**Kick-off: wheeled active particle microrobot**

A physics laboratory studies flat plastic particles that join when squeezed together and spring apart when heated. It needs a driven one: a small, wheeled, radio-controlled particle that latches to the passive ones and moves them about. We expect to build 40 a year.

**Must fit the passive particles**
- Nine pins at 40°, 6 mm high, tips on a 36 mm circle. Heads are ellipses 2.3 mm wide and 1.6 mm long, on 1.2 mm stems.
- Midway between each two pins it must receive a neighbour's plastic pin. Latched centres are 28.3 mm apart.
- It latches under a squeeze of at most 8 N, holds a 0.4 N pull cold, and lets go on the laboratory's 70 °C plate.

**Driving**
- Alone, it circles in either direction. Latched to the end of a row, it swings five passive particles of 2 g each.
- Smooth, level, dry table at room temperature; particles slide on it with friction of about 0.3.
- 2.4 GHz radio link. Half an hour per charge. Supply 3.7 V, drive rated 0.25 W.
- Charging uses the laboratory's 5 V lead: a plug for two 0.5 mm square pins at 2 mm pitch. It takes 5 N to push on or pull off.

**Limits**
- At most 8 g, so that it still behaves like a particle.
- At most 35 mm high, to pass under the table's cover.
- Aim for 250 dollars apiece over the first year's 40, tooling included.

**Who makes it**
A small prototype workshop. Its one plastics printer has a 0.5 mm nozzle and can't feed soft plastics. Any mould has to be bought from a toolmaker and paid for out of the 250 dollars.

---

**Twenty millimetres between the neighbours**

The passive particles fix most of the outline. With latched centres 28.3 mm apart and pin tips at radius 18, a neighbour's pin reaches in to 28.3 − 18 = 10.3 mm from my centre. At ring level, drive and frame therefore share a circle of about 20 mm.

Next, the push. Five particles weigh 5 × 0.002 × 9.81 = 0.098 N. A uniform row pushed sideways at its end needs about 0.41 of its full friction, so 0.41 × 0.3 × 0.098 = 0.012 N. With the drag of my own body I plan for 0.015 N.

Two wheels with two motors would steer better. A stock coreless motor of 6 × 10 mm with a wheel on its 3.5 mm shaft is 13.5 mm long, so two in line need 27 mm. The second set also adds about 1.7 g to a body I estimate at 6.5 g, which breaks the 8 g limit. So there is one wheel, with two pin heads as the other feet. Driven sideways, the particle circles about those heads, and latched it swings its row.

A geared motor would be easier to hold to a speed, but at this diameter they run to some 20 mm before the wheel goes on. I put the wheel straight on the shaft.

The motor lies radially with its can just inside the star's underside, which sets the axle 3.15 mm up. A 10.5 mm tyre then stands 2.1 mm below the underside. It touches on its rear edge, 20 mm ahead of the two heels, so the body tilts by atan(2.1 / 20) = 6°.

**Is the little motor strong enough?**

The motor gives 0.8 mN m per ampere. At its rated 0.15 A that leaves about 0.11 mN m after friction. Over the fitted tyre's 5.4 mm radius this pushes 0.020 N, against the 0.015 N needed. The start gives about 0.23 mN m, or 0.043 N. The wheel carries some four fifths of the weight, 0.051 N, so with rubber at a friction of 0.8 the tyre slips at about 0.041 N. More torque would be wasted.

The bridge reverses the motor. After the start the controller keeps to half duty, so a jammed motor draws about 1.85 V / 11 Ω = 0.17 A, somewhat above its rated 0.15 A.

With the row on, the motor takes about 0.11 A. At half duty that is 0.057 A from the cell, plus some 0.02 A for the radio. A 0.04 Ah cell lasts 0.04 / 0.077 = 0.52 h.

**A latch that lets go when warm**

Magnets won't hold plastic pins. A plain snap-fit would hold them, but stores nothing to throw them out. I use a shallow arch between each two pins: two grooved jaws, a thin hinge at the crown and a ligament to each stem. A neighbour's pin pushes the crown in, the arch snaps through and the grooves close round the head. The arch stays shut only while the stems brace it. If the star softens, they spread and the arch springs back. That makes PLA right for the star: it softens at about 60 °C, below the plate's 70 °C.

The same fact makes the stems' stiffness critical. I estimate that a clip needs 28 N/mm between its feet and that this frame gives 70 or more. The stiffness comes from 0.4 mm ribs round the wheel well and from gussets beside the motor pocket, 3.6 mm deep at the front. The star must be printed solid.

For strength, the worst place is the well's front wall, which takes 8 N from the front pin. As a free beam 12 mm long, 6 mm high and 1 mm thick, ribs ignored, it sees (8 × 12 / 4) / (6 × 1² / 6) = 24 MPa. PLA bears about 50.

**One mould, and only one**

The clips must be soft and our printer can't print them. Their hinges are 0.3 to 0.4 mm, also thinner than one of its beads. So all nine are moulded in TPU as one ring. I allow about 6,000 dollars for the mould, or 150 apiece over the first 40. A second at that price would make 300 and break the 250 dollar aim, so star and holder are printed. One ring also means one part to place. Its keys pass through slots in the stems, its tails lie in notches on top, and flexible cyanoacrylate gel bonds the tails and the feet beside the stems.

**The cell must not go on the hot plate**

A small lithium cell bears about 60 °C, so the electronics have to come off before the star is heated. I make motor, wheel, cell and board one module on a printed holder. It drops into a seat 0.8 mm deep, between two lugs, and one M1.6 × 8 set screw crosses lugs and column as a pin. All wiring stays within the module. The holder is PETG, because the motor warms it.

A cell beside the motor would reach 4.1 + 7.5 = 11.6 mm from the centre, into the neighbours' pins. It goes above, lying along the motor, with the board on top. Over the switch lever this comes to 30.1 mm. Standing the 7.5 × 12 mm cell upright would add 4.5 mm and leave 0.4 mm under the cover.

The charging header stands near the board's rear edge. Right behind it, a tongue on the board goes through a slot in the holder's post, so the plug's 5 N doesn't hang on the cell's leads. Hot melt between chips and cell steadies the front.

The board's top also carries the cell's protector, the charger with its diode, the motor's bridge, the regulator and a resettable fuse. Without the protector a fault in charging could set the cell on fire. I take all six in flat packages without legs: the protector near the cell's leads, the bridge beside the motor's pads, the charger beside the header. Switch, header and crystal leave 173 − 21 − 8 − 29 = 115 mm² up there. The six take 23 mm², and some fifteen small resistors and capacitors need about 30 with their pads, so the board needn't grow. The six add about 0.05 g.

The hub is turned acetal pressed on the shaft. The tyre is a slice of rubber tube, held by its stretch and changeable. It clears the well's hollowed side walls by about 0.6 mm, and by 0.4 mm with the module pushed to one side of its seat.

Bought in are the motor, cell, slide switch, header, crystal, screw, fuse, diode and chips, all stock types, which also serves the price.

**Putting it together**

The ring is glued to the star. The tyre goes on the hub and the hub on the shaft, flush with its end, and the motor is glued into the holder's saddle with epoxy. The populated board is soldered to the cell's leads, and the pair slides along the cradle until the cell stops at the back wall and the tongue is in its slot. A soft cement that alcohol loosens holds them there. The two motor leads loop down behind the holder, and the aerial runs along its right rim. No wire crosses a moving joint. Last, the module goes into its seat and the screw in flush.

**Check against the brief**

- Pins: met. Nine at 40°, 6 mm high, tips on a 36 mm circle, with the given heads and stems.
- Receiving a neighbour's pin: to be tested. Each of the nine gaps has its clip, but that a shut one sets the centres 28.3 mm apart has to be measured on a latched pair.
- Latching within 8 N: to be tested. I estimate 5.1 to 5.5 N.
- Holding 0.4 N: to be tested. I estimate 0.9 to 1.3 N, but hard TPU on a soft print could bring it near 0.5 N.
- Release at 70 °C: to be tested, and only with the module lifted out.
- Swinging five particles: 0.020 N against 0.015 N by calculation; to be tested.
- Circling both ways: not met yet. Without gears, speed depends on friction and on the controller's pulses. The stance is narrow: below the centre of mass, which lies about 11 mm up, it reaches only 1.1 mm to each side. So a push of about 0.064 × 1.1 / 11 = 0.006 N tips the body onto a side pin, and the rated push is 0.020 N. Before release, the controller must therefore get pulses weak enough to start and run it alone without tipping. A trial has to find their strength and length; if none will do, the stance has to change. The model still has the narrow stance and doesn't include such pulses yet.
- Radio link: the transceiver works at 2.4 GHz; link and range are to be tested.
- Half an hour: to be tested. The sum gives 0.52 h, with nothing in reserve.
- 3.7 V and 0.25 W: met as ratings. A jammed motor makes about 0.3 W, which is too much. Before release the controller's duty must come down from half to 0.15 × 11 / 3.7 = 0.45, and to 0.39 on a full cell at 4.2 V.
- Charging lead: to be tested. The pins match, and by calculation tongue and post carry the 5 N: the post's bar over the slot, as a free beam, sees (5 × 4 / 4) / (1 × 0.9² / 6) = 37 MPa, where PETG bears about 45, and the tongue (5 × 1.2) / (3.6 × 0.8² / 6) = 16 MPa, where FR4 bears some 300. Behind its diode the charger gets about 5 − 0.3 = 4.7 V, and it needs 4.5 V to fill the cell to 4.2 V. At 25 mA this takes at least 0.04 / 0.025 = 1.6 h. The tracks and the small resistors and capacitors have still to be laid out; the model doesn't have them. No cell may be charged before they are on the board and the protection has been tested, since an unprotected one can catch fire.
- Mass: 6.5 g estimated against 8 g, met.
- Height: 30.1 mm under a 35 mm cover, met.
- Price: not costed. The mould leaves 250 − 150 = 100 dollars apiece, and parts and work have still to be priced against that. The single mould, the printed frame and the stock parts serve it.

Known weak spots: the hinges stay strained while latched and will take some set, so particles should be stored apart. The cell's leads lie ahead of the protection circuit and need varnish after soldering. The tilted body meets neighbours that lie flat, its front pin about 3.7 mm off the table, and how the clips bear those 6° also needs a trial. Only 6 − 3.7 = 2.3 mm of the front pin's height meets a neighbour's clip; if it won't latch or hold there, the axle has to go higher to lessen the tilt.

design.py (build123d, millimetres) builds the pieces and their assembly, and ends with product, the parts list, where each made piece names the folder of its shop programs. Its other words: bodies: what moves as one, the first standing still; joins: how the copies of a body hold; joints: a tree, each at 0 in the pose drawn; holds_by: the pair that keeps a setting, or hand, or load; stops: copies that meet at the end of a range; rolls: how it runs on the floor; cables: drawn only; order: each copy with the way it comes from, and how far; show: about six seconds of the product at work; along: threaded on before the wire is fixed; limbs: a latch, tab or flap that bends as part of its piece; yearly: how many are made in a year; spec: the ratings, loads, sizes and flows of such a product; drives: what moves each axis.

FILE: design.py
"""Single-wheel active particle: a latching star of nine pins and nine clips, with a radio drive module that lifts out."""

import math

from build123d import *


# Star. Its frame: origin in the middle of the underside, the wheel toward -y.
PINS = 9
PITCH = 360 / PINS
FIRST_PIN = -90
STAR_R = 18
RING_H = 6
HEAD_L, HEAD_W = 1.6, 2.3
HEAD_R = STAR_R - HEAD_L / 2
STEM_W = 1.2
ROOT_W, ROOT_R = 1.8, 10.2
WALL, POCKET_WALL = 1, 0.9
WELL_W, WELL_FRONT, WELL_REAR = 11.4, -6.7, -1.9
WELL_D = 12  # the room round the tyre, inside the well's side walls
POCKET_REAR = 8.1
WINDOW_W = 5
RIB, GUSSET = 0.4, 3.6  # how far they stand out from the walls
SEAT_H = 0.8  # depth of the holder's seat
LUG_L, LUG_H = 3.4, 3.1  # lugs for the module's screw
SCREW_D, SCREW_L, SCREW_Z, SCREW_HOLE = 1.6, 8, 1.5, 1.8  # ISO 4026 M1.6 x 8, above the star's top
SCREW_PITCH, SCREW_KEY, SCREW_SOCKET = 0.35, 0.7, 1.5
LEAD_IN = 0.3
BOND = 0.1  # glue line
PLAY = 0.4  # across a printed seat

# Clip ring. Its frame: the star's, turned over, with the origin in the top. A clip's sizes hold at half height, with x through its crown.
DRAFT = 1
FOOT_R, TOE_R, FOOT_T = 10.4, 11.8, 0.4
KEY_R, KEY_H = 11.6, 2
TAIL_R, TAIL_H = 13.6, 0.6
LIGAMENT_R, LIGAMENT_T, LIGAMENT_L = 11.05, 0.3, 0.95
KNEE_OFF, KNEE_BEND = 2.8, 2.5
CROWN_R, CROWN_T = 12.2, 0.35
CROWN_INNER, CROWN_OUTER = 0.6, 0.9  # radii
SHOULDER_X, SHOULDER_Y, SHOULDER_R = 12.05, 1, 2
GROOVE_X, GROOVE_Y, GROOVE_R = 11.15, 2.15, 0.5
LIP_X, LIP_Y = 13.1, 1.95  # closes behind the neighbour's head
JAW_R, JAW_OFF = 13.6, 1.25
BLEND, SLIT_R, TIP_R = 0.25, 0.3, 0.2  # radii
JAW_SWING = 50

# Wheel
TYRE_D, TYRE_W = 10.5, 3.2
TYRE_STRETCH = 0.3  # on the diameter
HUB_D = 7.8
HUB_HOLE, HUB_GRIP, HUB_RELIEF, DRILL_POINT = 0.75, 1.8, 1.2, 118  # 0.05 tight on the shaft
WHEEL_FRONT = -6.2
TILT = 6

# Motor, coreless size 0610 with a 0.8 x 3.5 shaft. Its frame: origin on the can's front, the shaft along +z.
MOTOR_D, MOTOR_L = 6, 10
CAP_L = 0.7
SHAFT_D, SHAFT_L = 0.8, 3.5
CAN_T, BUSH_D = 0.3, 1.8
MAGNET_D, MAGNET_L, WINDING_T, AIR_GAP = 4, 7, 0.35, 0.15
COMMUTATOR_D, ROTOR_FLOOR = 1.4, 0.6
TAB_PITCH, TAB_W, TAB_L, TAB_T = 2.4, 1, 2, 0.1  # solder tabs on the cap
RUN = 0.04  # running play inside bought units
FLOAT = 0.1  # end play inside bought units

# Holder. Its frame: the star's, raised to the star's top.
HOLDER_FRONT, HOLDER_REAR = -6.3, 7.3
HOLDER_W, HOLDER_H, FLARE_H = 9.8, 9.2, 4.8
ARCH_W, ARCH_H, ARCH_REAR = 13, 4.3, WELL_REAR + WALL
TUNNEL_W, TUNNEL_H = 11, 3.4
POST_W = 6  # behind the cell; it holds the board against the plug
SLOT_PLAY = 0.2  # over the board's tongue

# Cell. Its frame: origin in the middle of its front, the can along -z.
CELL_D, CELL_L = 7.5, 12
CELL_Y, CELL_Z = -5.8, 15
SEAL_D, SEAL_T, SEAL_SINK = 5.6, 1.5, 0.3
CRIMP_AT, CRIMP_R, CELL_EDGE = 1.8, 0.4, 0.5
LEAD_D, LEAD_PITCH, LEAD_BEND = 0.5, 3.5, 0.9

# Board. Its frame: origin in the middle of the underside; it lies level with the floor.
BOARD_W, BOARD_L, BOARD_T = 11, 16, 0.8
BOARD_CORNER = 2.5
TONGUE_W, TONGUE_L, TONGUE_R = 3.6, 1.2, 0.5  # goes through the holder's post
BOARD_X, BOARD_Y, BOARD_Z = -1, -1.1, 21
CELL_PAD_Y, CELL_HOLE = -6.85, 0.7
PIN_TAIL = 1.5  # under the board
SWITCH_AT = (3.5, -2.7)
SWITCH_W, SWITCH_L, SWITCH_H, SWITCH_T = 3.2, 6.7, 2.7, 0.3
SWITCH_PITCH, SWITCH_PIN, SWITCH_HOLE = 2, 0.5, 0.8
LEVER_W, LEVER_H = 1.6, 3.8
HEADER_AT = (1.5, 6.9)
HEADER_GRIP = 0.02  # of the body on its pins
HEADER_PITCH, HEADER_PIN, HEADER_POST, HEADER_HOLE = 2, 0.5, 4, 0.8  # 2 mm pin header
CRYSTAL_AT = (-0.5, 3.05)
CRYSTAL_L, CRYSTAL_W, CRYSTAL_H = 7, 4.1, 2.3
CRYSTAL_BASE, CRYSTAL_RIM = 0.5, 0.35
CRYSTAL_SPAN, CRYSTAL_TAB_W, CRYSTAL_TAB_T = 7.6, 0.6, 0.15
CONTROLLER_AT, RECEIVER_AT = (-1.4, -2.85), (-0.2, 2.85)
CHIP_W, CHIP_L, CHIP_H, CHIP_SPAN, CHIP_PITCH = 3.9, 4.9, 1.6, 6, 1.27  # SOIC-8, JEDEC MS-012
CHIP_LIFT, CHIP_LEG_W, CHIP_LEG_T = 0.15, 0.4, 0.2
# Flat packages on the board's top: place, then width, length and height
PROTECTOR_AT, PROTECTOR_SIZE = (-2.4, -4.5), (2, 3, 0.6)
CHARGER_AT, CHARGER_SIZE = (-2.9, 6.6), (3, 2, 0.9)
DIODE_AT, DIODE_SIZE = (4.5, 6.9), (1, 0.6, 0.5)
BRIDGE_AT, BRIDGE_SIZE = (-2.4, -1.2), (2, 2, 0.8)
REGULATOR_AT, REGULATOR_SIZE = (0.3, -1.2), (2, 2, 0.9)
FUSE_AT, FUSE_SIZE = (0.3, -4.2), (2, 1.25, 0.75)
MOTOR_PADS = [(-4.5, -0.75), (-4.5, -2.35)]
AERIAL_PAD = (4.3, 5)
BED_AT, BED_W, BED_L = (-0.2, 0.4), 3.6, 9.2
WIRE_D, AERIAL_D = 0.7, 0.9


def sin(angle):
    return math.sin(math.radians(angle))


def cos(angle):
    return math.cos(math.radians(angle))


def tan(angle):
    return math.tan(math.radians(angle))


# Stance: the star rests on the two rear pin heads and on the tyre's rear edge.
HEEL_PIN = 90 - PITCH / 2
HEEL_Y = HEAD_R * sin(HEEL_PIN) + math.hypot(HEAD_L / 2 * sin(HEEL_PIN), HEAD_W / 2 * cos(HEEL_PIN))
WHEEL_REAR = WHEEL_FRONT + TYRE_W
AXLE_Z = TYRE_D / 2 - (HEEL_Y - WHEEL_REAR) * tan(TILT)
MOTOR_Y = WHEEL_FRONT + SHAFT_L
POCKET_W = MOTOR_D + PLAY
FRAME_W = POCKET_W + 2 * POCKET_WALL
CRADLE_W = CELL_D + PLAY
COLUMN_W = POCKET_W - PLAY
CELL_STOP = CELL_Y + CELL_L + BOND
SCREW_Y = ARCH_REAR + PLAY / 2 + LUG_L / 2

BODY = Pos(0, 0, HEEL_Y * sin(TILT)) * Rot(-TILT, 0, 0)
HOLDER = BODY * Pos(0, 0, RING_H)
RING = HOLDER * Rot(0, 180, 0)
MOTOR = BODY * Pos(0, MOTOR_Y, AXLE_Z) * Rot(90, 0, 0)
WHEEL = BODY * Pos(0, WHEEL_REAR, AXLE_Z) * Rot(90, 0, 0)
CELL = BODY * Pos(0, CELL_Y, CELL_Z) * Rot(90, 0, 0)
BOARD = BODY * Pos(BOARD_X, BOARD_Y, BOARD_Z) * Rot(TILT, 0, 0)
SCREW = HOLDER * Pos(-SCREW_L / 2, SCREW_Y, SCREW_Z) * Rot(0, -90, 0)
CLIP_ANGLES = [FIRST_PIN + (k + 0.5) * PITCH for k in range(PINS)]

CELL_PADS = [(side * LEAD_PITCH / 2 - BOARD_X, CELL_PAD_Y) for side in (1, -1)]
SWITCH_PADS = [(SWITCH_AT[0], SWITCH_AT[1] + k * SWITCH_PITCH) for k in (-1, 0, 1)]
HEADER_PADS = [(HEADER_AT[0] + side * HEADER_PITCH / 2, HEADER_AT[1]) for side in (1, -1)]

UP = (Align.CENTER, Align.CENTER, Align.MIN)
DOWN = (Align.CENTER, Align.CENTER, Align.MAX)
OUTWARD = (Align.MIN, Align.CENTER)
REARWARD = (Align.CENTER, Align.MIN)


def across(y):
    """The plane square to the motor's axis at y: x to the right, z up; it extrudes toward the wheel."""
    return Plane.XZ.offset(-y)


def flank(along, off):
    """A point of the clip, along its left pin and off that pin's centre line."""
    return (along * cos(PITCH / 2) + off * sin(PITCH / 2), along * sin(PITCH / 2) - off * cos(PITCH / 2))


def turned(point, angle):
    x, y = point
    return (x * cos(angle) - y * sin(angle), x * sin(angle) + y * cos(angle))


FOOT_OFF = STEM_W / 2 + BOND
LIGAMENT_OFF = FOOT_OFF + FOOT_T
JAW_PIVOT = flank(LIGAMENT_R + LIGAMENT_T / 2, LIGAMENT_OFF + LIGAMENT_L / 2)
JAW_TIP = flank(JAW_R, JAW_OFF)

# Half a clip, from the crown to the pin: each corner with its radius
CLIP_OUTSIDE = [
    ((CROWN_R + CROWN_T, 0), CROWN_OUTER),
    ((SHOULDER_X, SHOULDER_Y), SHOULDER_R),
    ((GROOVE_X, GROOVE_Y), GROOVE_R),
    ((LIP_X, LIP_Y), BLEND),
    (JAW_TIP, TIP_R),
    (flank(LIGAMENT_R + LIGAMENT_T, LIGAMENT_OFF + LIGAMENT_L), SLIT_R),
    (flank(LIGAMENT_R + LIGAMENT_T, LIGAMENT_OFF), BLEND),
    (flank(TOE_R, LIGAMENT_OFF), 0),
    (flank(TOE_R, FOOT_OFF), 0),
    (flank(FOOT_R - WALL, FOOT_OFF), 0)]
CLIP_INSIDE = [
    ((CROWN_R, 0), CROWN_INNER),
    (flank(LIGAMENT_R, KNEE_OFF), KNEE_BEND),
    (flank(LIGAMENT_R, LIGAMENT_OFF), BLEND),
    (flank(FOOT_R, LIGAMENT_OFF), 0)]


def buttress(wall, reach):
    """The corners of a rib's section outside a wall: up from the underside at 45 degrees, then upright to the level of the seat."""
    return [(wall, 0), (wall + reach, reach), (wall + reach, RING_H - SEAT_H), (wall, RING_H - SEAT_H)]


def make_star():
    with BuildPart() as star:
        with BuildSketch():
            with PolarLocations(0, PINS, FIRST_PIN):
                Rectangle(ROOT_R, ROOT_W, align=OUTWARD)
                Rectangle(HEAD_R, STEM_W, align=OUTWARD)
                with Locations((HEAD_R, 0)):
                    Ellipse(HEAD_L / 2, HEAD_W / 2)
            with Locations((0, WELL_FRONT - WALL)):
                Rectangle(WELL_W + 2 * WALL, WELL_REAR - WELL_FRONT + 2 * WALL, align=REARWARD)
            with Locations((0, WELL_REAR)):
                Rectangle(FRAME_W, POCKET_REAR - WELL_REAR + POCKET_WALL, align=REARWARD)
            with Locations((0, WELL_FRONT)):
                Rectangle(WELL_W, WELL_REAR - WELL_FRONT, align=REARWARD, mode=Mode.SUBTRACT)
        extrude(amount=RING_H)

        # Ribs round the well and gussets along the pocket keep the pins from spreading, so that a shut clip stays shut
        with BuildSketch(Plane.YZ.rotated((0, 0, 180))):
            Polygon(*buttress(WALL - WELL_FRONT, RIB), align=None)
        extrude(amount=WELL_W / 2, both=True)
        with BuildSketch(across(WELL_REAR + WALL / 2)):
            Polygon(*buttress(WELL_W / 2 + WALL, RIB), align=None)
            mirror(about=Plane.YZ)
        extrude(amount=WELL_REAR - WELL_FRONT + WALL)
        for y, reach in ((ARCH_REAR, GUSSET), (POCKET_REAR, RIB)):
            with BuildSketch(across(y)):
                Polygon(*buttress(FRAME_W / 2, reach), align=None)
        mirror(loft(ruled=True), about=Plane.YZ)

        # The well's side walls are hollowed, so that the tyre runs free wherever the module lies in its seat
        with BuildSketch(across(WELL_REAR)):
            with Locations((0, AXLE_Z)):
                Circle(WELL_D / 2)
        extrude(amount=WELL_REAR - WELL_FRONT, mode=Mode.SUBTRACT)

        # Motor pocket, open to the floor; it clears the motor all round
        with BuildSketch(across(POCKET_REAR)):
            Rectangle(WINDOW_W, AXLE_Z, align=REARWARD)
            with Locations((0, AXLE_Z)):
                Circle(POCKET_W / 2)
                Rectangle(POCKET_W, RING_H, align=REARWARD)
        extrude(amount=POCKET_REAR - WELL_REAR, mode=Mode.SUBTRACT)

        for reach, depth in ((TAIL_R, TAIL_H), (KEY_R, KEY_H + PLAY / 2)):
            with BuildSketch(Plane.XY.offset(RING_H)):
                with PolarLocations(ROOT_R, PINS, FIRST_PIN):
                    Rectangle(reach + BOND - ROOT_R, ROOT_W, align=OUTWARD)
            extrude(amount=-depth, mode=Mode.SUBTRACT)
        floors = star.edges().filter_by(Plane.XY).filter_by_position(Axis.Z, RING_H - KEY_H - PLAY, RING_H - KEY_H)
        chamfer(floors.group_by(SortBy.LENGTH)[-1], BLEND)

        # Seat for the holder's arch and foot
        with BuildSketch(Plane.XY.offset(RING_H)):
            with Locations((0, WELL_FRONT)):
                Rectangle(ARCH_W + PLAY, ARCH_REAR + PLAY / 2 - WELL_FRONT, align=REARWARD)
                Rectangle(FRAME_W + PLAY, HOLDER_REAR + PLAY / 2 - WELL_FRONT, align=REARWARD)
        extrude(amount=-SEAT_H, mode=Mode.SUBTRACT)

        # Lugs: the holder's column goes in between them, and its screw lies against the top of both holes
        with BuildSketch(across(SCREW_Y)) as lug:
            with Locations((POCKET_W / 2, RING_H - SEAT_H)):
                Rectangle(POCKET_WALL, SEAT_H + LUG_H, align=(Align.MIN, Align.MIN))
            chamfer(lug.vertices().group_by(Axis.Y)[-1].sort_by(Axis.X)[0], LEAD_IN)
            mirror(about=Plane.YZ)
        extrude(amount=LUG_L / 2, both=True)
        with Locations((0, SCREW_Y, RING_H + SCREW_Z - (SCREW_HOLE - SCREW_D) / 2)):
            Cylinder(SCREW_HOLE / 2, FRAME_W, rotation=(0, 90, 0), mode=Mode.SUBTRACT)
    return star.part


def ring_contour(half):
    """One contour of all nine clips, as it lies in the ring's top."""
    clip = [((x, -y), radius) for (x, y), radius in half[:0:-1]] + half
    corners = [(turned(point, angle), radius) for angle in CLIP_ANGLES for point, radius in clip]
    with BuildSketch() as contour:
        Polygon(*(point for point, _ in corners), align=None)
        for size in {radius for _, radius in half} - {0}:
            fillet([contour.vertices().sort_by_distance(point)[0] for point, radius in corners if radius == size], size)
        offset(amount=RING_H / 2 * tan(DRAFT), kind=Kind.INTERSECTION)
    return contour.sketch


def make_clip_ring():
    """Nine bistable arches in TPU 98A, each of ligament, grooved jaw, crown hinge, grooved jaw and ligament.
     This one is moulded, keyed through the stems and bonded"""
    outside, inside = ring_contour(CLIP_OUTSIDE), ring_contour(CLIP_INSIDE)
    with BuildPart() as ring:
        extrude(outside, amount=RING_H, taper=DRAFT)

        # Keys join the two feet through each stem, and tails cover it
        for reach, width, depth in ((KEY_R, 2 * FOOT_OFF + FOOT_T, KEY_H), (TAIL_R, STEM_W, TAIL_H)):
            with BuildSketch():
                with PolarLocations(0, PINS, FIRST_PIN):
                    Rectangle(reach, width, align=OUTWARD)
            extrude(amount=depth)

        extrude(inside, amount=RING_H, taper=DRAFT, mode=Mode.SUBTRACT)
    return ring.part


def make_holder():
    flare = (HOLDER_W - COLUMN_W) / 2
    on_board = HOLDER.inverse() * BOARD * Pos(-BOARD_X, BOARD_L / 2, 0)
    post_h = (on_board.position.Z - HOLDER_H) / cos(TILT) + BOARD_T + SLOT_PLAY + WALL
    with BuildPart() as holder:
        # Column that flares at 45 degrees into the cell's cradle
        with BuildSketch(across(HOLDER_REAR)):
            Polygon((0, -SEAT_H), (COLUMN_W / 2, -SEAT_H), (COLUMN_W / 2, FLARE_H - flare), (HOLDER_W / 2, FLARE_H),
                    (HOLDER_W / 2, HOLDER_H), (0, HOLDER_H), align=None)
            mirror(about=Plane.YZ)
        extrude(amount=HOLDER_REAR - HOLDER_FRONT)

        # Wheel arch, open at the front, and the foot that stands on the pocket's walls
        with BuildSketch(across(ARCH_REAR)):
            with Locations((0, -SEAT_H)):
                Rectangle(ARCH_W, SEAT_H + ARCH_H, align=REARWARD)
                Rectangle(HOLDER_W, SEAT_H + FLARE_H, align=REARWARD)
        extrude(amount=ARCH_REAR - HOLDER_FRONT)
        with BuildSketch(across(HOLDER_REAR)):
            with Locations((0, -SEAT_H)):
                Rectangle(FRAME_W, SEAT_H, align=REARWARD)
        extrude(amount=HOLDER_REAR - SCREW_Y - (LUG_L + PLAY) / 2)
        with BuildSketch(across(WELL_REAR)):
            with Locations((0, -SEAT_H)):
                Rectangle(TUNNEL_W, SEAT_H + TUNNEL_H, align=REARWARD)
        extrude(amount=WELL_REAR - HOLDER_FRONT, mode=Mode.SUBTRACT)

        # Saddle for the motor, whose cap is flush with the holder's back
        with BuildSketch(across(HOLDER_REAR)):
            with Locations((0, AXLE_Z - RING_H - BOND / 2)):
                Circle(MOTOR_D / 2 + BOND)
        extrude(amount=HOLDER_REAR - HOLDER_FRONT, mode=Mode.SUBTRACT)

        # Cradle for the cell, which stops against the back wall
        with BuildSketch(across(CELL_STOP)):
            with Locations((0, CELL_Z - RING_H + (PLAY - BOND) / 2)):
                Circle(CRADLE_W / 2)
                Rectangle(CRADLE_W, CELL_D, align=REARWARD)
        extrude(amount=CELL_STOP - HOLDER_FRONT, mode=Mode.SUBTRACT)

        # Post, leaning back past the board's edge, with the slot for its tongue
        with BuildSketch(Plane.XY.offset(HOLDER_H)):
            with Locations((0, CELL_STOP)):
                Rectangle(POST_W, HOLDER_REAR - CELL_STOP, align=REARWARD)
        extrude(amount=post_h, dir=(0, sin(TILT), cos(TILT)))
        with Locations(on_board):
            Box(TONGUE_W + PLAY, 2 * TONGUE_L, BOARD_T + SLOT_PLAY, align=(Align.CENTER, Align.MIN, Align.MIN), mode=Mode.SUBTRACT)

        # Core hole of the thread for the module's screw
        with Locations((0, SCREW_Y, SCREW_Z)):
            Cylinder((SCREW_D - SCREW_PITCH) / 2, COLUMN_W, rotation=(0, 90, 0), mode=Mode.SUBTRACT)
    return holder.part


def make_hub():
    """Pressed on until its front is flush with the shaft's end. The relief's cone leads the shaft in, and the chamfer the tyre."""
    cone = (HUB_RELIEF - HUB_HOLE) / 2 / tan(DRILL_POINT / 2)
    land = TYRE_W - HUB_GRIP
    with BuildPart() as hub:
        with BuildSketch(Plane.XZ):
            Polygon((HUB_RELIEF / 2, 0), (HUB_D / 2 - LEAD_IN, 0), (HUB_D / 2, LEAD_IN), (HUB_D / 2, TYRE_W),
                    (HUB_HOLE / 2, TYRE_W), (HUB_HOLE / 2, land), (HUB_RELIEF / 2, land - cone), align=None)
        revolve(axis=Axis.Z)
    return hub.part


def make_module_screw():
    with BuildPart() as screw:
        Cylinder(SCREW_D / 2, SCREW_L, align=DOWN)
        chamfer(screw.edges().group_by(Axis.Z)[0], TIP_R)
        with BuildSketch():
            RegularPolygon(SCREW_KEY / 2, 6, major_radius=False)
        extrude(amount=-SCREW_SOCKET, mode=Mode.SUBTRACT)
    return screw.part


def make_tyre():
    """Held by its stretch alone, so that it can be changed. Drawn as cut; on the hub it is 0.25 larger"""
    with BuildPart() as tyre:
        with BuildSketch():
            Circle(TYRE_D / 2)
            Circle((HUB_D - TYRE_STRETCH) / 2, mode=Mode.SUBTRACT)
        extrude(amount=TYRE_W)
    return tyre.part


def make_glue_bed():
    """Hot melt between the chips and the cell: it steadies the board's front and spares the cell's leads"""
    with BuildPart() as bed:
        with BuildSketch(Plane.XY.offset(-CHIP_H)):
            with Locations(BED_AT):
                RectangleRounded(BED_W, BED_L, BED_W / 3)
        extrude(amount=-CELL_D / 2)
        with Locations(BOARD.inverse() * CELL):
            Cylinder(CELL_D / 2, CELL_L, align=DOWN, mode=Mode.SUBTRACT)
    return bed.part


def make_board():
    with BuildPart() as board:
        with BuildSketch() as outline:
            Rectangle(BOARD_W, BOARD_L)
            chamfer(outline.vertices().group_by(Axis.Y)[0].sort_by(Axis.X)[0], BOARD_CORNER)
            with Locations((-BOARD_X, BOARD_L / 2)):
                Rectangle(TONGUE_W, TONGUE_L, align=REARWARD)
            fillet(outline.vertices().group_by(Axis.Y)[-2].sort_by(Axis.X)[1:3], TONGUE_R)
            chamfer(outline.vertices().group_by(Axis.Y)[-1], LEAD_IN)
            for pads, hole in ((CELL_PADS, CELL_HOLE), (SWITCH_PADS, SWITCH_HOLE), (HEADER_PADS, HEADER_HOLE)):
                with Locations(*pads):
                    Circle(hole / 2, mode=Mode.SUBTRACT)
        extrude(amount=BOARD_T)
    return board.part


def make_motor_can():
    """The drawn can, with the bearing sleeve that carries the magnet."""
    with BuildPart() as can:
        Cylinder(MOTOR_D / 2, MOTOR_L - CAP_L, align=DOWN)
        fillet(can.edges().group_by(Axis.Z)[-1], CAN_T)
        with Locations((0, 0, -CAN_T)):
            Cylinder(MOTOR_D / 2 - CAN_T, MOTOR_L, align=DOWN, mode=Mode.SUBTRACT)
            Cylinder(BUSH_D / 2, MAGNET_L + FLOAT, align=DOWN)
        Hole((SHAFT_D + RUN) / 2, MOTOR_L)
    return can.part


def make_motor_magnet():
    with BuildPart() as magnet:
        with BuildSketch(Plane.XY.offset(-CAN_T)):
            Circle(MAGNET_D / 2)
            Circle(BUSH_D / 2, mode=Mode.SUBTRACT)
        extrude(amount=-MAGNET_L)
    return magnet.part


def make_motor_rotor():
    """Shaft, self-supporting winding and commutator."""
    mouth = -2 * CAN_T
    floor = -CAN_T - MAGNET_L - 2 * FLOAT
    inner = MAGNET_D / 2 + AIR_GAP
    with BuildPart() as rotor:
        with Locations((0, 0, mouth)):
            Cylinder(inner + WINDING_T, mouth - floor + ROTOR_FLOOR, align=DOWN)
            Cylinder(inner, mouth - floor, align=DOWN, mode=Mode.SUBTRACT)
        with Locations((0, 0, floor)):
            Cylinder(SHAFT_D / 2, SHAFT_L - floor, align=UP)
            Cylinder(COMMUTATOR_D / 2, floor + MOTOR_L - CAP_L - FLOAT, align=DOWN)
        chamfer(rotor.edges().group_by(Axis.Z)[-1], FLOAT)
    return rotor.part


def make_motor_cap():
    """The brush cap, with the two tabs for the leads."""
    with BuildPart() as cap:
        with BuildSketch(Plane.XY.offset(-MOTOR_L)):
            Circle(MOTOR_D / 2)
        extrude(amount=CAP_L)
        with BuildSketch(Plane.XY.offset(CAP_L - MOTOR_L)):
            Circle(MOTOR_D / 2 - CAN_T)
            Circle(MAGNET_D / 2, mode=Mode.SUBTRACT)
        extrude(amount=CAP_L)
        with BuildSketch(Plane.XY.offset(-MOTOR_L)):
            with GridLocations(TAB_PITCH, 0, 2, 1):
                Rectangle(TAB_W, TAB_L, align=REARWARD)
        extrude(amount=-TAB_T)
    return cap.part


def make_cell():
    with BuildPart() as cell:
        Cylinder(CELL_D / 2, CELL_L, align=DOWN)
        fillet(cell.edges().filter_by(GeomType.CIRCLE), CELL_EDGE)
        with Locations((0, 0, -CRIMP_AT)):
            Torus((CELL_D + CRIMP_R) / 2, 1.5 * CRIMP_R, mode=Mode.SUBTRACT)
        Cylinder(SEAL_D / 2, SEAL_SINK + SEAL_T, align=DOWN, mode=Mode.SUBTRACT)
    return cell.part


def make_cell_seal():
    with BuildPart() as seal:
        with BuildSketch(Plane.XY.offset(-SEAL_SINK)):
            Circle(SEAL_D / 2)
            with GridLocations(LEAD_PITCH, 0, 2, 1):
                Circle(LEAD_D / 2, mode=Mode.SUBTRACT)
        extrude(amount=-SEAL_T)
    return seal.part


def make_cell_lead():
    """Out of the seal, then up through the board. It lies before the protector, so it is varnished after soldering"""
    top = (CELL.inverse() * BOARD * Pos(-BOARD_X, CELL_PAD_Y, BOARD_T + LEAD_D)).position
    knee = top.Z - top.Y * tan(TILT)
    with BuildPart() as lead:
        with BuildLine() as way:
            FilletPolyline((0, 0, -SEAL_SINK - SEAL_T), (0, 0, knee), (0, top.Y, top.Z), radius=LEAD_BEND)
        with BuildSketch(Plane.XY.offset(-SEAL_SINK - SEAL_T)):
            Circle(LEAD_D / 2)
        sweep(path=way.line)
    return lead.part


def make_switch_case():
    with BuildPart() as case:
        Box(SWITCH_W, SWITCH_L, SWITCH_H, align=UP)
        fillet(case.edges().filter_by(Axis.Z), SWITCH_T)
        with Locations((0, 0, 2 * SWITCH_T)):
            Box(SWITCH_W - 2 * SWITCH_T, SWITCH_L - 2 * SWITCH_T, SWITCH_H - 3 * SWITCH_T, align=UP, mode=Mode.SUBTRACT)
            Box(LEVER_W + 2 * FLOAT, LEVER_W + SWITCH_PITCH, SWITCH_H, align=UP, mode=Mode.SUBTRACT)
        with GridLocations(0, SWITCH_PITCH, 1, 3):
            Box(SWITCH_PIN, SWITCH_T, BOARD_T + PIN_TAIL, align=DOWN)
    return case.part


def make_switch_lever():
    with BuildPart() as lever:
        with BuildSketch(Plane.XY.offset(SWITCH_H - 2 * SWITCH_T)):
            RectangleRounded(LEVER_W, LEVER_W, SWITCH_T)
        extrude(amount=LEVER_H + 2 * SWITCH_T)
        fillet(lever.edges().group_by(Axis.Z)[-1], 2 * FLOAT)
        with Locations((0, 0, 2 * SWITCH_T + RUN)):
            Box(SWITCH_W - 2 * (SWITCH_T + RUN), SWITCH_L - 2 * (SWITCH_T + FLOAT) - SWITCH_PITCH, SWITCH_H - 3 * SWITCH_T - 2 * RUN, align=UP)
    return lever.part


def make_header_body():
    with BuildPart() as body:
        with BuildSketch() as block:
            Rectangle(HEADER_PITCH, HEADER_PITCH, align=OUTWARD)
            chamfer(block.vertices(), LEAD_IN)
            with Locations((HEADER_PITCH / 2, 0)):
                Rectangle(HEADER_PIN - HEADER_GRIP, HEADER_PIN - HEADER_GRIP, mode=Mode.SUBTRACT)
            mirror(about=Plane.YZ)
        extrude(amount=HEADER_PITCH)
    return body.part


def make_header_pin():
    with BuildPart() as pin:
        with Locations((0, 0, -BOARD_T - PIN_TAIL)):
            Box(HEADER_PIN, HEADER_PIN, PIN_TAIL + BOARD_T + HEADER_PITCH + HEADER_POST, align=UP)
        chamfer(pin.edges().filter_by(Axis.Z, reverse=True), FLOAT)
    return pin.part


def make_crystal():
    """A welded can on an insulating base, with two flat tabs."""
    with BuildPart() as crystal:
        Box(CRYSTAL_SPAN, CRYSTAL_TAB_W, CRYSTAL_TAB_T, align=UP)
        with BuildSketch():
            RectangleRounded(CRYSTAL_L, CRYSTAL_W, CRYSTAL_BASE)
        extrude(amount=CRYSTAL_BASE)
        with BuildSketch(Plane.XY.offset(CRYSTAL_BASE)):
            SlotOverall(CRYSTAL_L - 2 * FLOAT, CRYSTAL_W - 2 * FLOAT)
        extrude(amount=CRYSTAL_RIM)
        with BuildSketch():
            SlotOverall(CRYSTAL_L - 2 * CRYSTAL_RIM, CRYSTAL_W - 2 * CRYSTAL_RIM)
        extrude(amount=CRYSTAL_H)
        fillet(crystal.edges().group_by(Axis.Z)[-1], CRYSTAL_RIM)
    return crystal.part


def make_chip():
    knee, level = (CHIP_W + CHIP_SPAN) / 4, CHIP_H / 2
    with BuildPart() as chip:
        with Locations((0, 0, CHIP_LIFT)):
            Box(CHIP_W, CHIP_L, CHIP_H - CHIP_LIFT, align=UP)
        chamfer(chip.edges().group_by(Axis.Z)[-1], CHIP_LIFT)
        with BuildSketch(*[across((k - 1.5) * CHIP_PITCH) for k in range(4)]):
            Polygon((0, level), (knee - CHIP_LEG_T, level), (knee - CHIP_LEG_T, 0), (CHIP_SPAN / 2, 0), (CHIP_SPAN / 2, CHIP_LEG_T),
                    (knee, CHIP_LEG_T), (knee, level + CHIP_LEG_T), (0, level + CHIP_LEG_T), align=None)
            mirror(about=Plane.YZ)
        extrude(amount=CHIP_LEG_W / 2, both=True)
    return chip.part


def make_flat_package(size):
    """A part without legs, soldered flat on the board."""
    with BuildPart() as package:
        Box(*size, align=UP)
    return package.part


if __name__ == "__main__":
    lead, header_pin, chip = make_cell_lead(), make_header_pin(), make_chip()
    assembly = Compound(children=[
        BODY * make_star(),  # Star-1
        RING * make_clip_ring(),  # Clip ring-1
        HOLDER * make_holder(),  # Holder-1
        SCREW * make_module_screw(),  # Module screw-1
        MOTOR * make_motor_can(),  # Motor can-1
        MOTOR * make_motor_magnet(),  # Motor magnet-1
        MOTOR * make_motor_cap(),  # Motor cap-1
        MOTOR * make_motor_rotor(),  # Motor rotor-1
        WHEEL * make_hub(),  # Wheel hub-1
        WHEEL * make_tyre(),  # Tyre-1
        CELL * make_cell(),  # Cell-1
        CELL * make_cell_seal(),  # Cell seal-1
        *[CELL * Pos(side * LEAD_PITCH / 2, 0, 0) * lead for side in (1, -1)],  # Cell lead
        BOARD * make_board(),  # Receiver board-1
        BOARD * Pos(*SWITCH_AT, BOARD_T) * make_switch_case(),  # Switch case-1
        BOARD * Pos(SWITCH_AT[0], SWITCH_AT[1] - SWITCH_PITCH / 2, BOARD_T) * make_switch_lever(),  # Switch lever-1
        BOARD * Pos(*HEADER_AT, BOARD_T) * make_header_body(),  # Header body-1
        *[BOARD * Pos(*pad, BOARD_T) * header_pin for pad in HEADER_PADS],  # Header pin
        BOARD * Pos(*CRYSTAL_AT, BOARD_T) * make_crystal(),  # Crystal-1
        BOARD * Pos(*CONTROLLER_AT) * Rot(0, 180, 0) * chip,  # Controller chip-1
        BOARD * Pos(*RECEIVER_AT) * Rot(0, 180, 0) * chip,  # Receiver chip-1
        BOARD * make_glue_bed(),  # Glue bed-1
        BOARD * Pos(*PROTECTOR_AT, BOARD_T) * make_flat_package(PROTECTOR_SIZE),  # Cell protector-1
        BOARD * Pos(*CHARGER_AT, BOARD_T) * make_flat_package(CHARGER_SIZE),  # Charger chip-1
        BOARD * Pos(*DIODE_AT, BOARD_T) * make_flat_package(DIODE_SIZE),  # Charging diode-1
        BOARD * Pos(*BRIDGE_AT, BOARD_T) * make_flat_package(BRIDGE_SIZE),  # Motor bridge-1
        BOARD * Pos(*REGULATOR_AT, BOARD_T) * make_flat_package(REGULATOR_SIZE),  # Regulator-1
        BOARD * Pos(*FUSE_AT, BOARD_T) * make_flat_package(FUSE_SIZE),  # Fuse-1
    ])


def at(frame, x=0, y=0, z=0):
    return list((frame * Pos(x, y, z)).position)


def way(frame, x, y, z):
    return list((Vector(at(frame, x, y, z)) - frame.position).normalized())


def wire(d, finish, start, leaves, points, arrives):
    """A lead from a pad of the board through points of the star's frame."""
    spots = [Vector(at(BOARD, *start)), *(Vector(at(BODY, *p)) for p in points)]
    ways = [way(BOARD, *leaves), *(list(((b - p).normalized() + (p - a).normalized()).normalized()) for a, p, b in zip(spots, spots[1:], spots[2:])), way(BODY, *arrives)]
    return {"d": d, "finish": finish, "through": [["body", list(p), w] for p, w in zip(spots, ways)]}


def jaw(clip, side):
    """Half an arch, from the crown to the jaw's tip, as a stiff limb on its ligament."""
    angle = CLIP_ANGLES[clip]
    xs, ys = zip(*(turned((x, side * y), angle) for (x, y), _ in CLIP_INSIDE[:2] + CLIP_OUTSIDE[3:6]))
    return {"name": f"clip {clip + 1} {'left' if side > 0 else 'right'} jaw", "of": "Clip ring-1",
            "box": [[min(xs), min(ys), 0], [max(xs), max(ys), RING_H]],
            "at": at(RING, *turned((JAW_PIVOT[0], side * JAW_PIVOT[1]), angle), RING_H / 2), "axis": way(RING, 0, 0, -side), "range": [0, JAW_SWING]}


CORELESS_MOTOR = "coreless brushed motor 0610, 6 x 10, shaft 0.8 x 3.5, 3.7 V 0.25 W, 11 ohm, 40000 rpm"
LITHIUM_CELL = "lithium-ion cell 3.7 V 0.04 Ah, 7.5 x 12, radial leads"
SWITCH = "miniature slide switch SPDT 0.5 A with detent, 2 mm pitch"
HEADER = "pin header 1 x 2, 2 mm pitch"
AXLE = way(BODY, 0, 1, 0)
NORMAL = way(BODY, 0, 0, 1)
TAB_Y, TAB_Z = MOTOR_Y + MOTOR_L + TAB_T + WIRE_D / 2, AXLE_Z + TAB_L / 2
JAWS = [jaw(clip, side) for clip in range(PINS) for side in (1, -1)]
MOTOR_PARTS = ["Motor can-1", "Motor magnet-1", "Motor cap-1", "Motor rotor-1"]
CELL_PARTS = ["Cell-1", "Cell seal-1", "Cell lead-1", "Cell lead-2"]
POWER_PARTS = ["Cell protector-1", "Charger chip-1", "Charging diode-1", "Motor bridge-1", "Regulator-1", "Fuse-1"]
HEADER_TOP = at(BOARD, *HEADER_AT, BOARD_T + HEADER_PITCH)
SHOW_RUN = 720

product = {
    "name": "Single-wheel active particle microrobot",
    "yearly": 40,
    "pieces": {
        "Star": {"folder": "star", "material": "PLA", "finish": "#5aa82a plastic"},
        "Clip ring": {"folder": "clip_ring", "material": "TPU", "finish": "#e4e6e0 plastic"},
        "Holder": {"folder": "holder", "material": "PETG", "finish": "#5aa82a plastic",
                   "threads": [{"male": False, "d": SCREW_D, "pitch": SCREW_PITCH, "from": [-COLUMN_W / 2, SCREW_Y, SCREW_Z], "to": [COLUMN_W / 2, SCREW_Y, SCREW_Z]}]},
        "Wheel hub": {"folder": "hub", "material": "acetal (POM)", "finish": "white plastic"},
        "Tyre": {"folder": "tyre", "material": "rubber NR", "finish": "black rubber"},
        "Receiver board": {"folder": "board", "material": "FR4", "finish": "#e0402c plastic"},
        "Module screw": {"bought": "ISO4026 M1.6x8", "finish": "blackened steel"},
        "Glue bed": {"bought": "low-temperature hot-melt adhesive", "finish": "clear", "grams": 0.03},
        "Motor can": {"bought": CORELESS_MOTOR, "material": "steel", "finish": "nickel", "grams": 0.52},
        "Motor magnet": {"bought": CORELESS_MOTOR, "material": "neodymium", "finish": "dark grey paint", "grams": 0.52},
        "Motor cap": {"bought": CORELESS_MOTOR, "material": "PA6", "finish": "black plastic", "grams": 0.04},
        "Motor rotor": {"bought": CORELESS_MOTOR, "material": "steel", "finish": "steel", "grams": 0.25},
        "Cell": {"bought": LITHIUM_CELL, "material": "aluminium", "finish": "#8fb050 plastic", "grams": 1.1},
        "Cell seal": {"bought": LITHIUM_CELL, "material": "rubber", "finish": "black rubber", "grams": 0.04},
        "Cell lead": {"bought": LITHIUM_CELL, "material": "copper", "finish": "tin", "grams": 0.015},
        "Switch case": {"bought": SWITCH, "material": "steel", "finish": "nickel", "grams": 0.17},
        "Switch lever": {"bought": SWITCH, "material": "PA6", "finish": "#f03c30 plastic", "grams": 0.03},
        "Header body": {"bought": HEADER, "material": "PA6", "finish": "black plastic", "grams": 0.02},
        "Header pin": {"bought": HEADER, "material": "brass", "finish": "tin", "grams": 0.017},
        "Crystal": {"bought": "crystal 16 MHz, ECS CSM-3X surface-mount can", "material": "steel", "finish": "nickel", "grams": 0.2},
        "Controller chip": {"bought": "microcontroller ATtiny402, SOIC-8", "finish": "black plastic", "grams": 0.07},
        "Receiver chip": {"bought": "2.4 GHz transceiver XN297LBW, SOIC-8", "finish": "black plastic", "grams": 0.07},
        "Cell protector": {"bought": "lithium cell protector with built-in switch AP9211, DFN 2 x 3", "finish": "black plastic", "grams": 0.01},
        "Charger chip": {"bought": "lithium cell charger MCP73831, 4.2 V, DFN 2 x 3", "finish": "black plastic", "grams": 0.015},
        "Charging diode": {"bought": "Schottky diode 20 V 0.5 A, SOD-882", "finish": "black plastic", "grams": 0.001},
        "Motor bridge": {"bought": "motor bridge DRV8837, WSON 2 x 2", "finish": "black plastic", "grams": 0.01},
        "Regulator": {"bought": "regulator MCP1700, 3.0 V, DFN 2 x 2", "finish": "black plastic", "grams": 0.01},
        "Fuse": {"bought": "resettable fuse 0805, holds 0.1 A, trips at 0.3 A", "finish": "#2f6b45 plastic", "grams": 0.006},
    },
    "bodies": {
        "body": ["Star-1"],
        "wheel": ["Motor rotor-1", "Wheel hub-1", "Tyre-1"],
        "lever": ["Switch lever-1"],
    },
    # Flexible cyanoacrylate gel under the ring's tails and feet, epoxy over the motor. Cell and tongue sit in a soft cement that lets go with alcohol.
    # The drive module is not glued to the star: it stands in its seat, and one screw holds it
    "joins": [
        ["Clip ring-1", "Star-1", "glue"],
        ["Motor can-1", "Holder-1", "glue"],
        ["Wheel hub-1", "Motor rotor-1", "press"],
        ["Tyre-1", "Wheel hub-1", "press"],
        ["Cell-1", "Holder-1", "glue"],
        ["Receiver board-1", "Holder-1", "glue"],
        *[["Header body-1", name, "press"] for name in ("Header pin-1", "Header pin-2")],
        *[["Glue bed-1", name, "glue"] for name in ("Cell-1", "Controller chip-1", "Receiver chip-1")],
        *[[name, "Receiver board-1", "solder"] for name in
          ("Cell lead-1", "Cell lead-2", "Switch case-1", "Header pin-1", "Header pin-2", "Crystal-1", "Controller chip-1", "Receiver chip-1", *POWER_PARTS)],
    ],
    "joints": [
        {"name": "wheel", "type": "hinge", "on": "body", "moves": "wheel", "at": at(MOTOR, z=-MAGNET_L / 2), "axis": AXLE},
        {"name": "switch", "type": "slide", "on": "body", "moves": "lever", "at": at(BOARD, *SWITCH_AT, BOARD_T + SWITCH_H / 2),
         "axis": way(BOARD, 0, 1, 0), "range": [0, SWITCH_PITCH], "holds_by": ["Switch lever-1", "Switch case-1"]},
    ],
    "stops": [{"joint": "switch", "at": end, "between": ["Switch lever-1", "Switch case-1"]} for end in (0, SWITCH_PITCH)],
    # Particles latch when a channel or a hand squeezes them together; the wheel only moves the row.
    # A neighbour's pin snaps the arch through with about 5 N. The grooves close round its head, the lips stop beside its stem, and it holds about 1 N.
    # They can be pulled apart cold. For the release by heat the drive module is lifted out: only the bare star goes on the 70 C plate, where it softens and the feet spread.
    "limbs": JAWS,
    # The wheel sits on the motor's shaft, 0.8 mN m an ampere. Rated 0.15 A pushes 0.02 N, swinging a row of five takes 0.015 N, and the tyre slips at about the peak.
    # The controller pulses at 250 kHz and at half duty at most, so a jammed wheel draws 0.17 A; only the start is at full duty
    "drives": [{"joint": "wheel", "by": ["Motor can-1", "Motor rotor-1"], "rated": 0.00011, "peak": 0.00023, "speed": 9000, "brake": False}],
    "rolls": {"along": [1, 0, 0], "wheels": [["wheel", "Tyre-1"]], "driven_by": "wheel"},
    # VBAT: the cell, 3.7 V, 0.3 A at most, through its protector and the switch; feeds the regulator and VM.
    # VM: through a resettable fuse that holds 0.1 A and trips at 0.3 A; feeds the DRV8837 bridge (1.8 A).
    # +3V0: MCP1700 regulator, 25 mA; feeds the controller and the receiver.
    # +5V: the header, 25 mA; feeds the MCP73831 charger through a diode, since the plug can go on either way round.
    # With the lever back, the drive is cut off and the cell lies on the charger.
    # Motor, 0.15 A running and 0.3 A at the start: the bridge's two outputs, by its own red and black lead. Receiver: the white aerial.
    "cables": [
        wire(WIRE_D, "#c81e32 plastic", (*MOTOR_PADS[0], BOARD_T + WIRE_D / 2), (-1, 0.5, 0.4),
             [(-8.3, 1.5, 21.3), (-6.5, 5.8, 20.8), (-2.5, 9.1, 21.2), (1.6, 9.6, 18), (1.5, 7.9, 12), (TAB_PITCH / 2, TAB_Y, 8), (TAB_PITCH / 2, TAB_Y, TAB_Z)], (0, 0, -1)),
        wire(WIRE_D, "black plastic", (*MOTOR_PADS[1], BOARD_T + WIRE_D / 2), (-1, 0.8, 0.1),
             [(-8.2, -0.6, 22.2), (-8.2, 4.8, 22.3), (-4.6, 9.3, 21.8), (-0.4, 9.6, 18.3), (-0.8, 7.9, 12), (-TAB_PITCH / 2, TAB_Y, 8), (-TAB_PITCH / 2, TAB_Y, TAB_Z)], (0, 0, -1)),
        wire(AERIAL_D, "white plastic", (*AERIAL_PAD, -AERIAL_D / 2), (0, 1, -0.2),
             [(3.7, 7, 18.8), (4.2, 6.4, 16.3), (4.6, 3.4, 15.7), (4.6, -2.2, 15.7)], (0, -1, 0)),
    ],
    "order": [
        {"put": ["Star-1"]},
        {"put": ["Clip ring-1"], "from": NORMAL, "travel": 12},
        {"group": "drive", "steps": [
            {"put": ["Wheel hub-1"]},
            {"put": ["Tyre-1"], "from": AXLE, "travel": 8},
            {"put": MOTOR_PARTS, "from": AXLE, "travel": 8}]},
        {"group": "electronics", "steps": [
            {"put": ["Receiver board-1"]},
            {"put": ["Controller chip-1", "Receiver chip-1"], "from": [0, 0, -1], "travel": 5},
            {"put": POWER_PARTS, "from": [0, 0, 1], "travel": 5},
            {"put": ["Crystal-1"], "from": [0, 0, 1], "travel": 5},
            {"put": ["Switch case-1", "Switch lever-1"], "from": [0, 0, 1], "travel": 8},
            {"put": ["Header body-1", "Header pin-1", "Header pin-2"], "from": [0, 0, 1], "travel": 12},
            {"put": ["Glue bed-1"], "from": [0, 0, -1], "travel": 5},  # laid on as a hot bead, which the cell presses flat
            {"put": CELL_PARTS, "from": [0, 0, -1], "travel": 10}]},
        {"group": "module", "steps": [
            {"put": ["Holder-1"]},
            {"put": ["@drive"], "from": way(BODY, 0, 0, -1), "travel": 10},
            {"put": ["@electronics"], "from": way(BODY, 0, -1, 0), "travel": 18}]},  # along the cradle, until the tongue is in its slot
        {"put": ["@module"], "from": NORMAL, "travel": 16},
        {"put": ["Module screw-1"], "from": [-1, 0, 0], "travel": 10},
    ],
    "show": [
        {"move": {"switch": SWITCH_PITCH}, "seconds": 0.3},
        {"move": {"switch": 0}, "seconds": 0.3},
        {"move": {"wheel": SHOW_RUN}, "seconds": 2.4, "steady": True},
        {"move": {"wheel": 0}, "seconds": 2.2, "steady": True},
        {"move": {limb["name"]: JAW_SWING for limb in JAWS}, "seconds": 0.6},
        {"move": {limb["name"]: 0 for limb in JAWS}, "seconds": 0.4},
    ],
    "spec": {"grams": 6.5, "volts": 3.7, "watts": 0.25, "run_hours": 0.5, "size": [2 * STAR_R, 2 * STAR_R, None],
             "loads": [{"on": "Star-1", "newtons": 8, "way": AXLE, "at": at(BODY, 0, -STAR_R, RING_H / 2)},  # latching
                       {"on": "Header body-1", "newtons": 5, "way": [0, 0, -1], "at": HEADER_TOP},  # plugging in
                       {"on": "Header body-1", "newtons": 5, "way": [0, 0, 1], "at": HEADER_TOP}]},  # unplugging
}
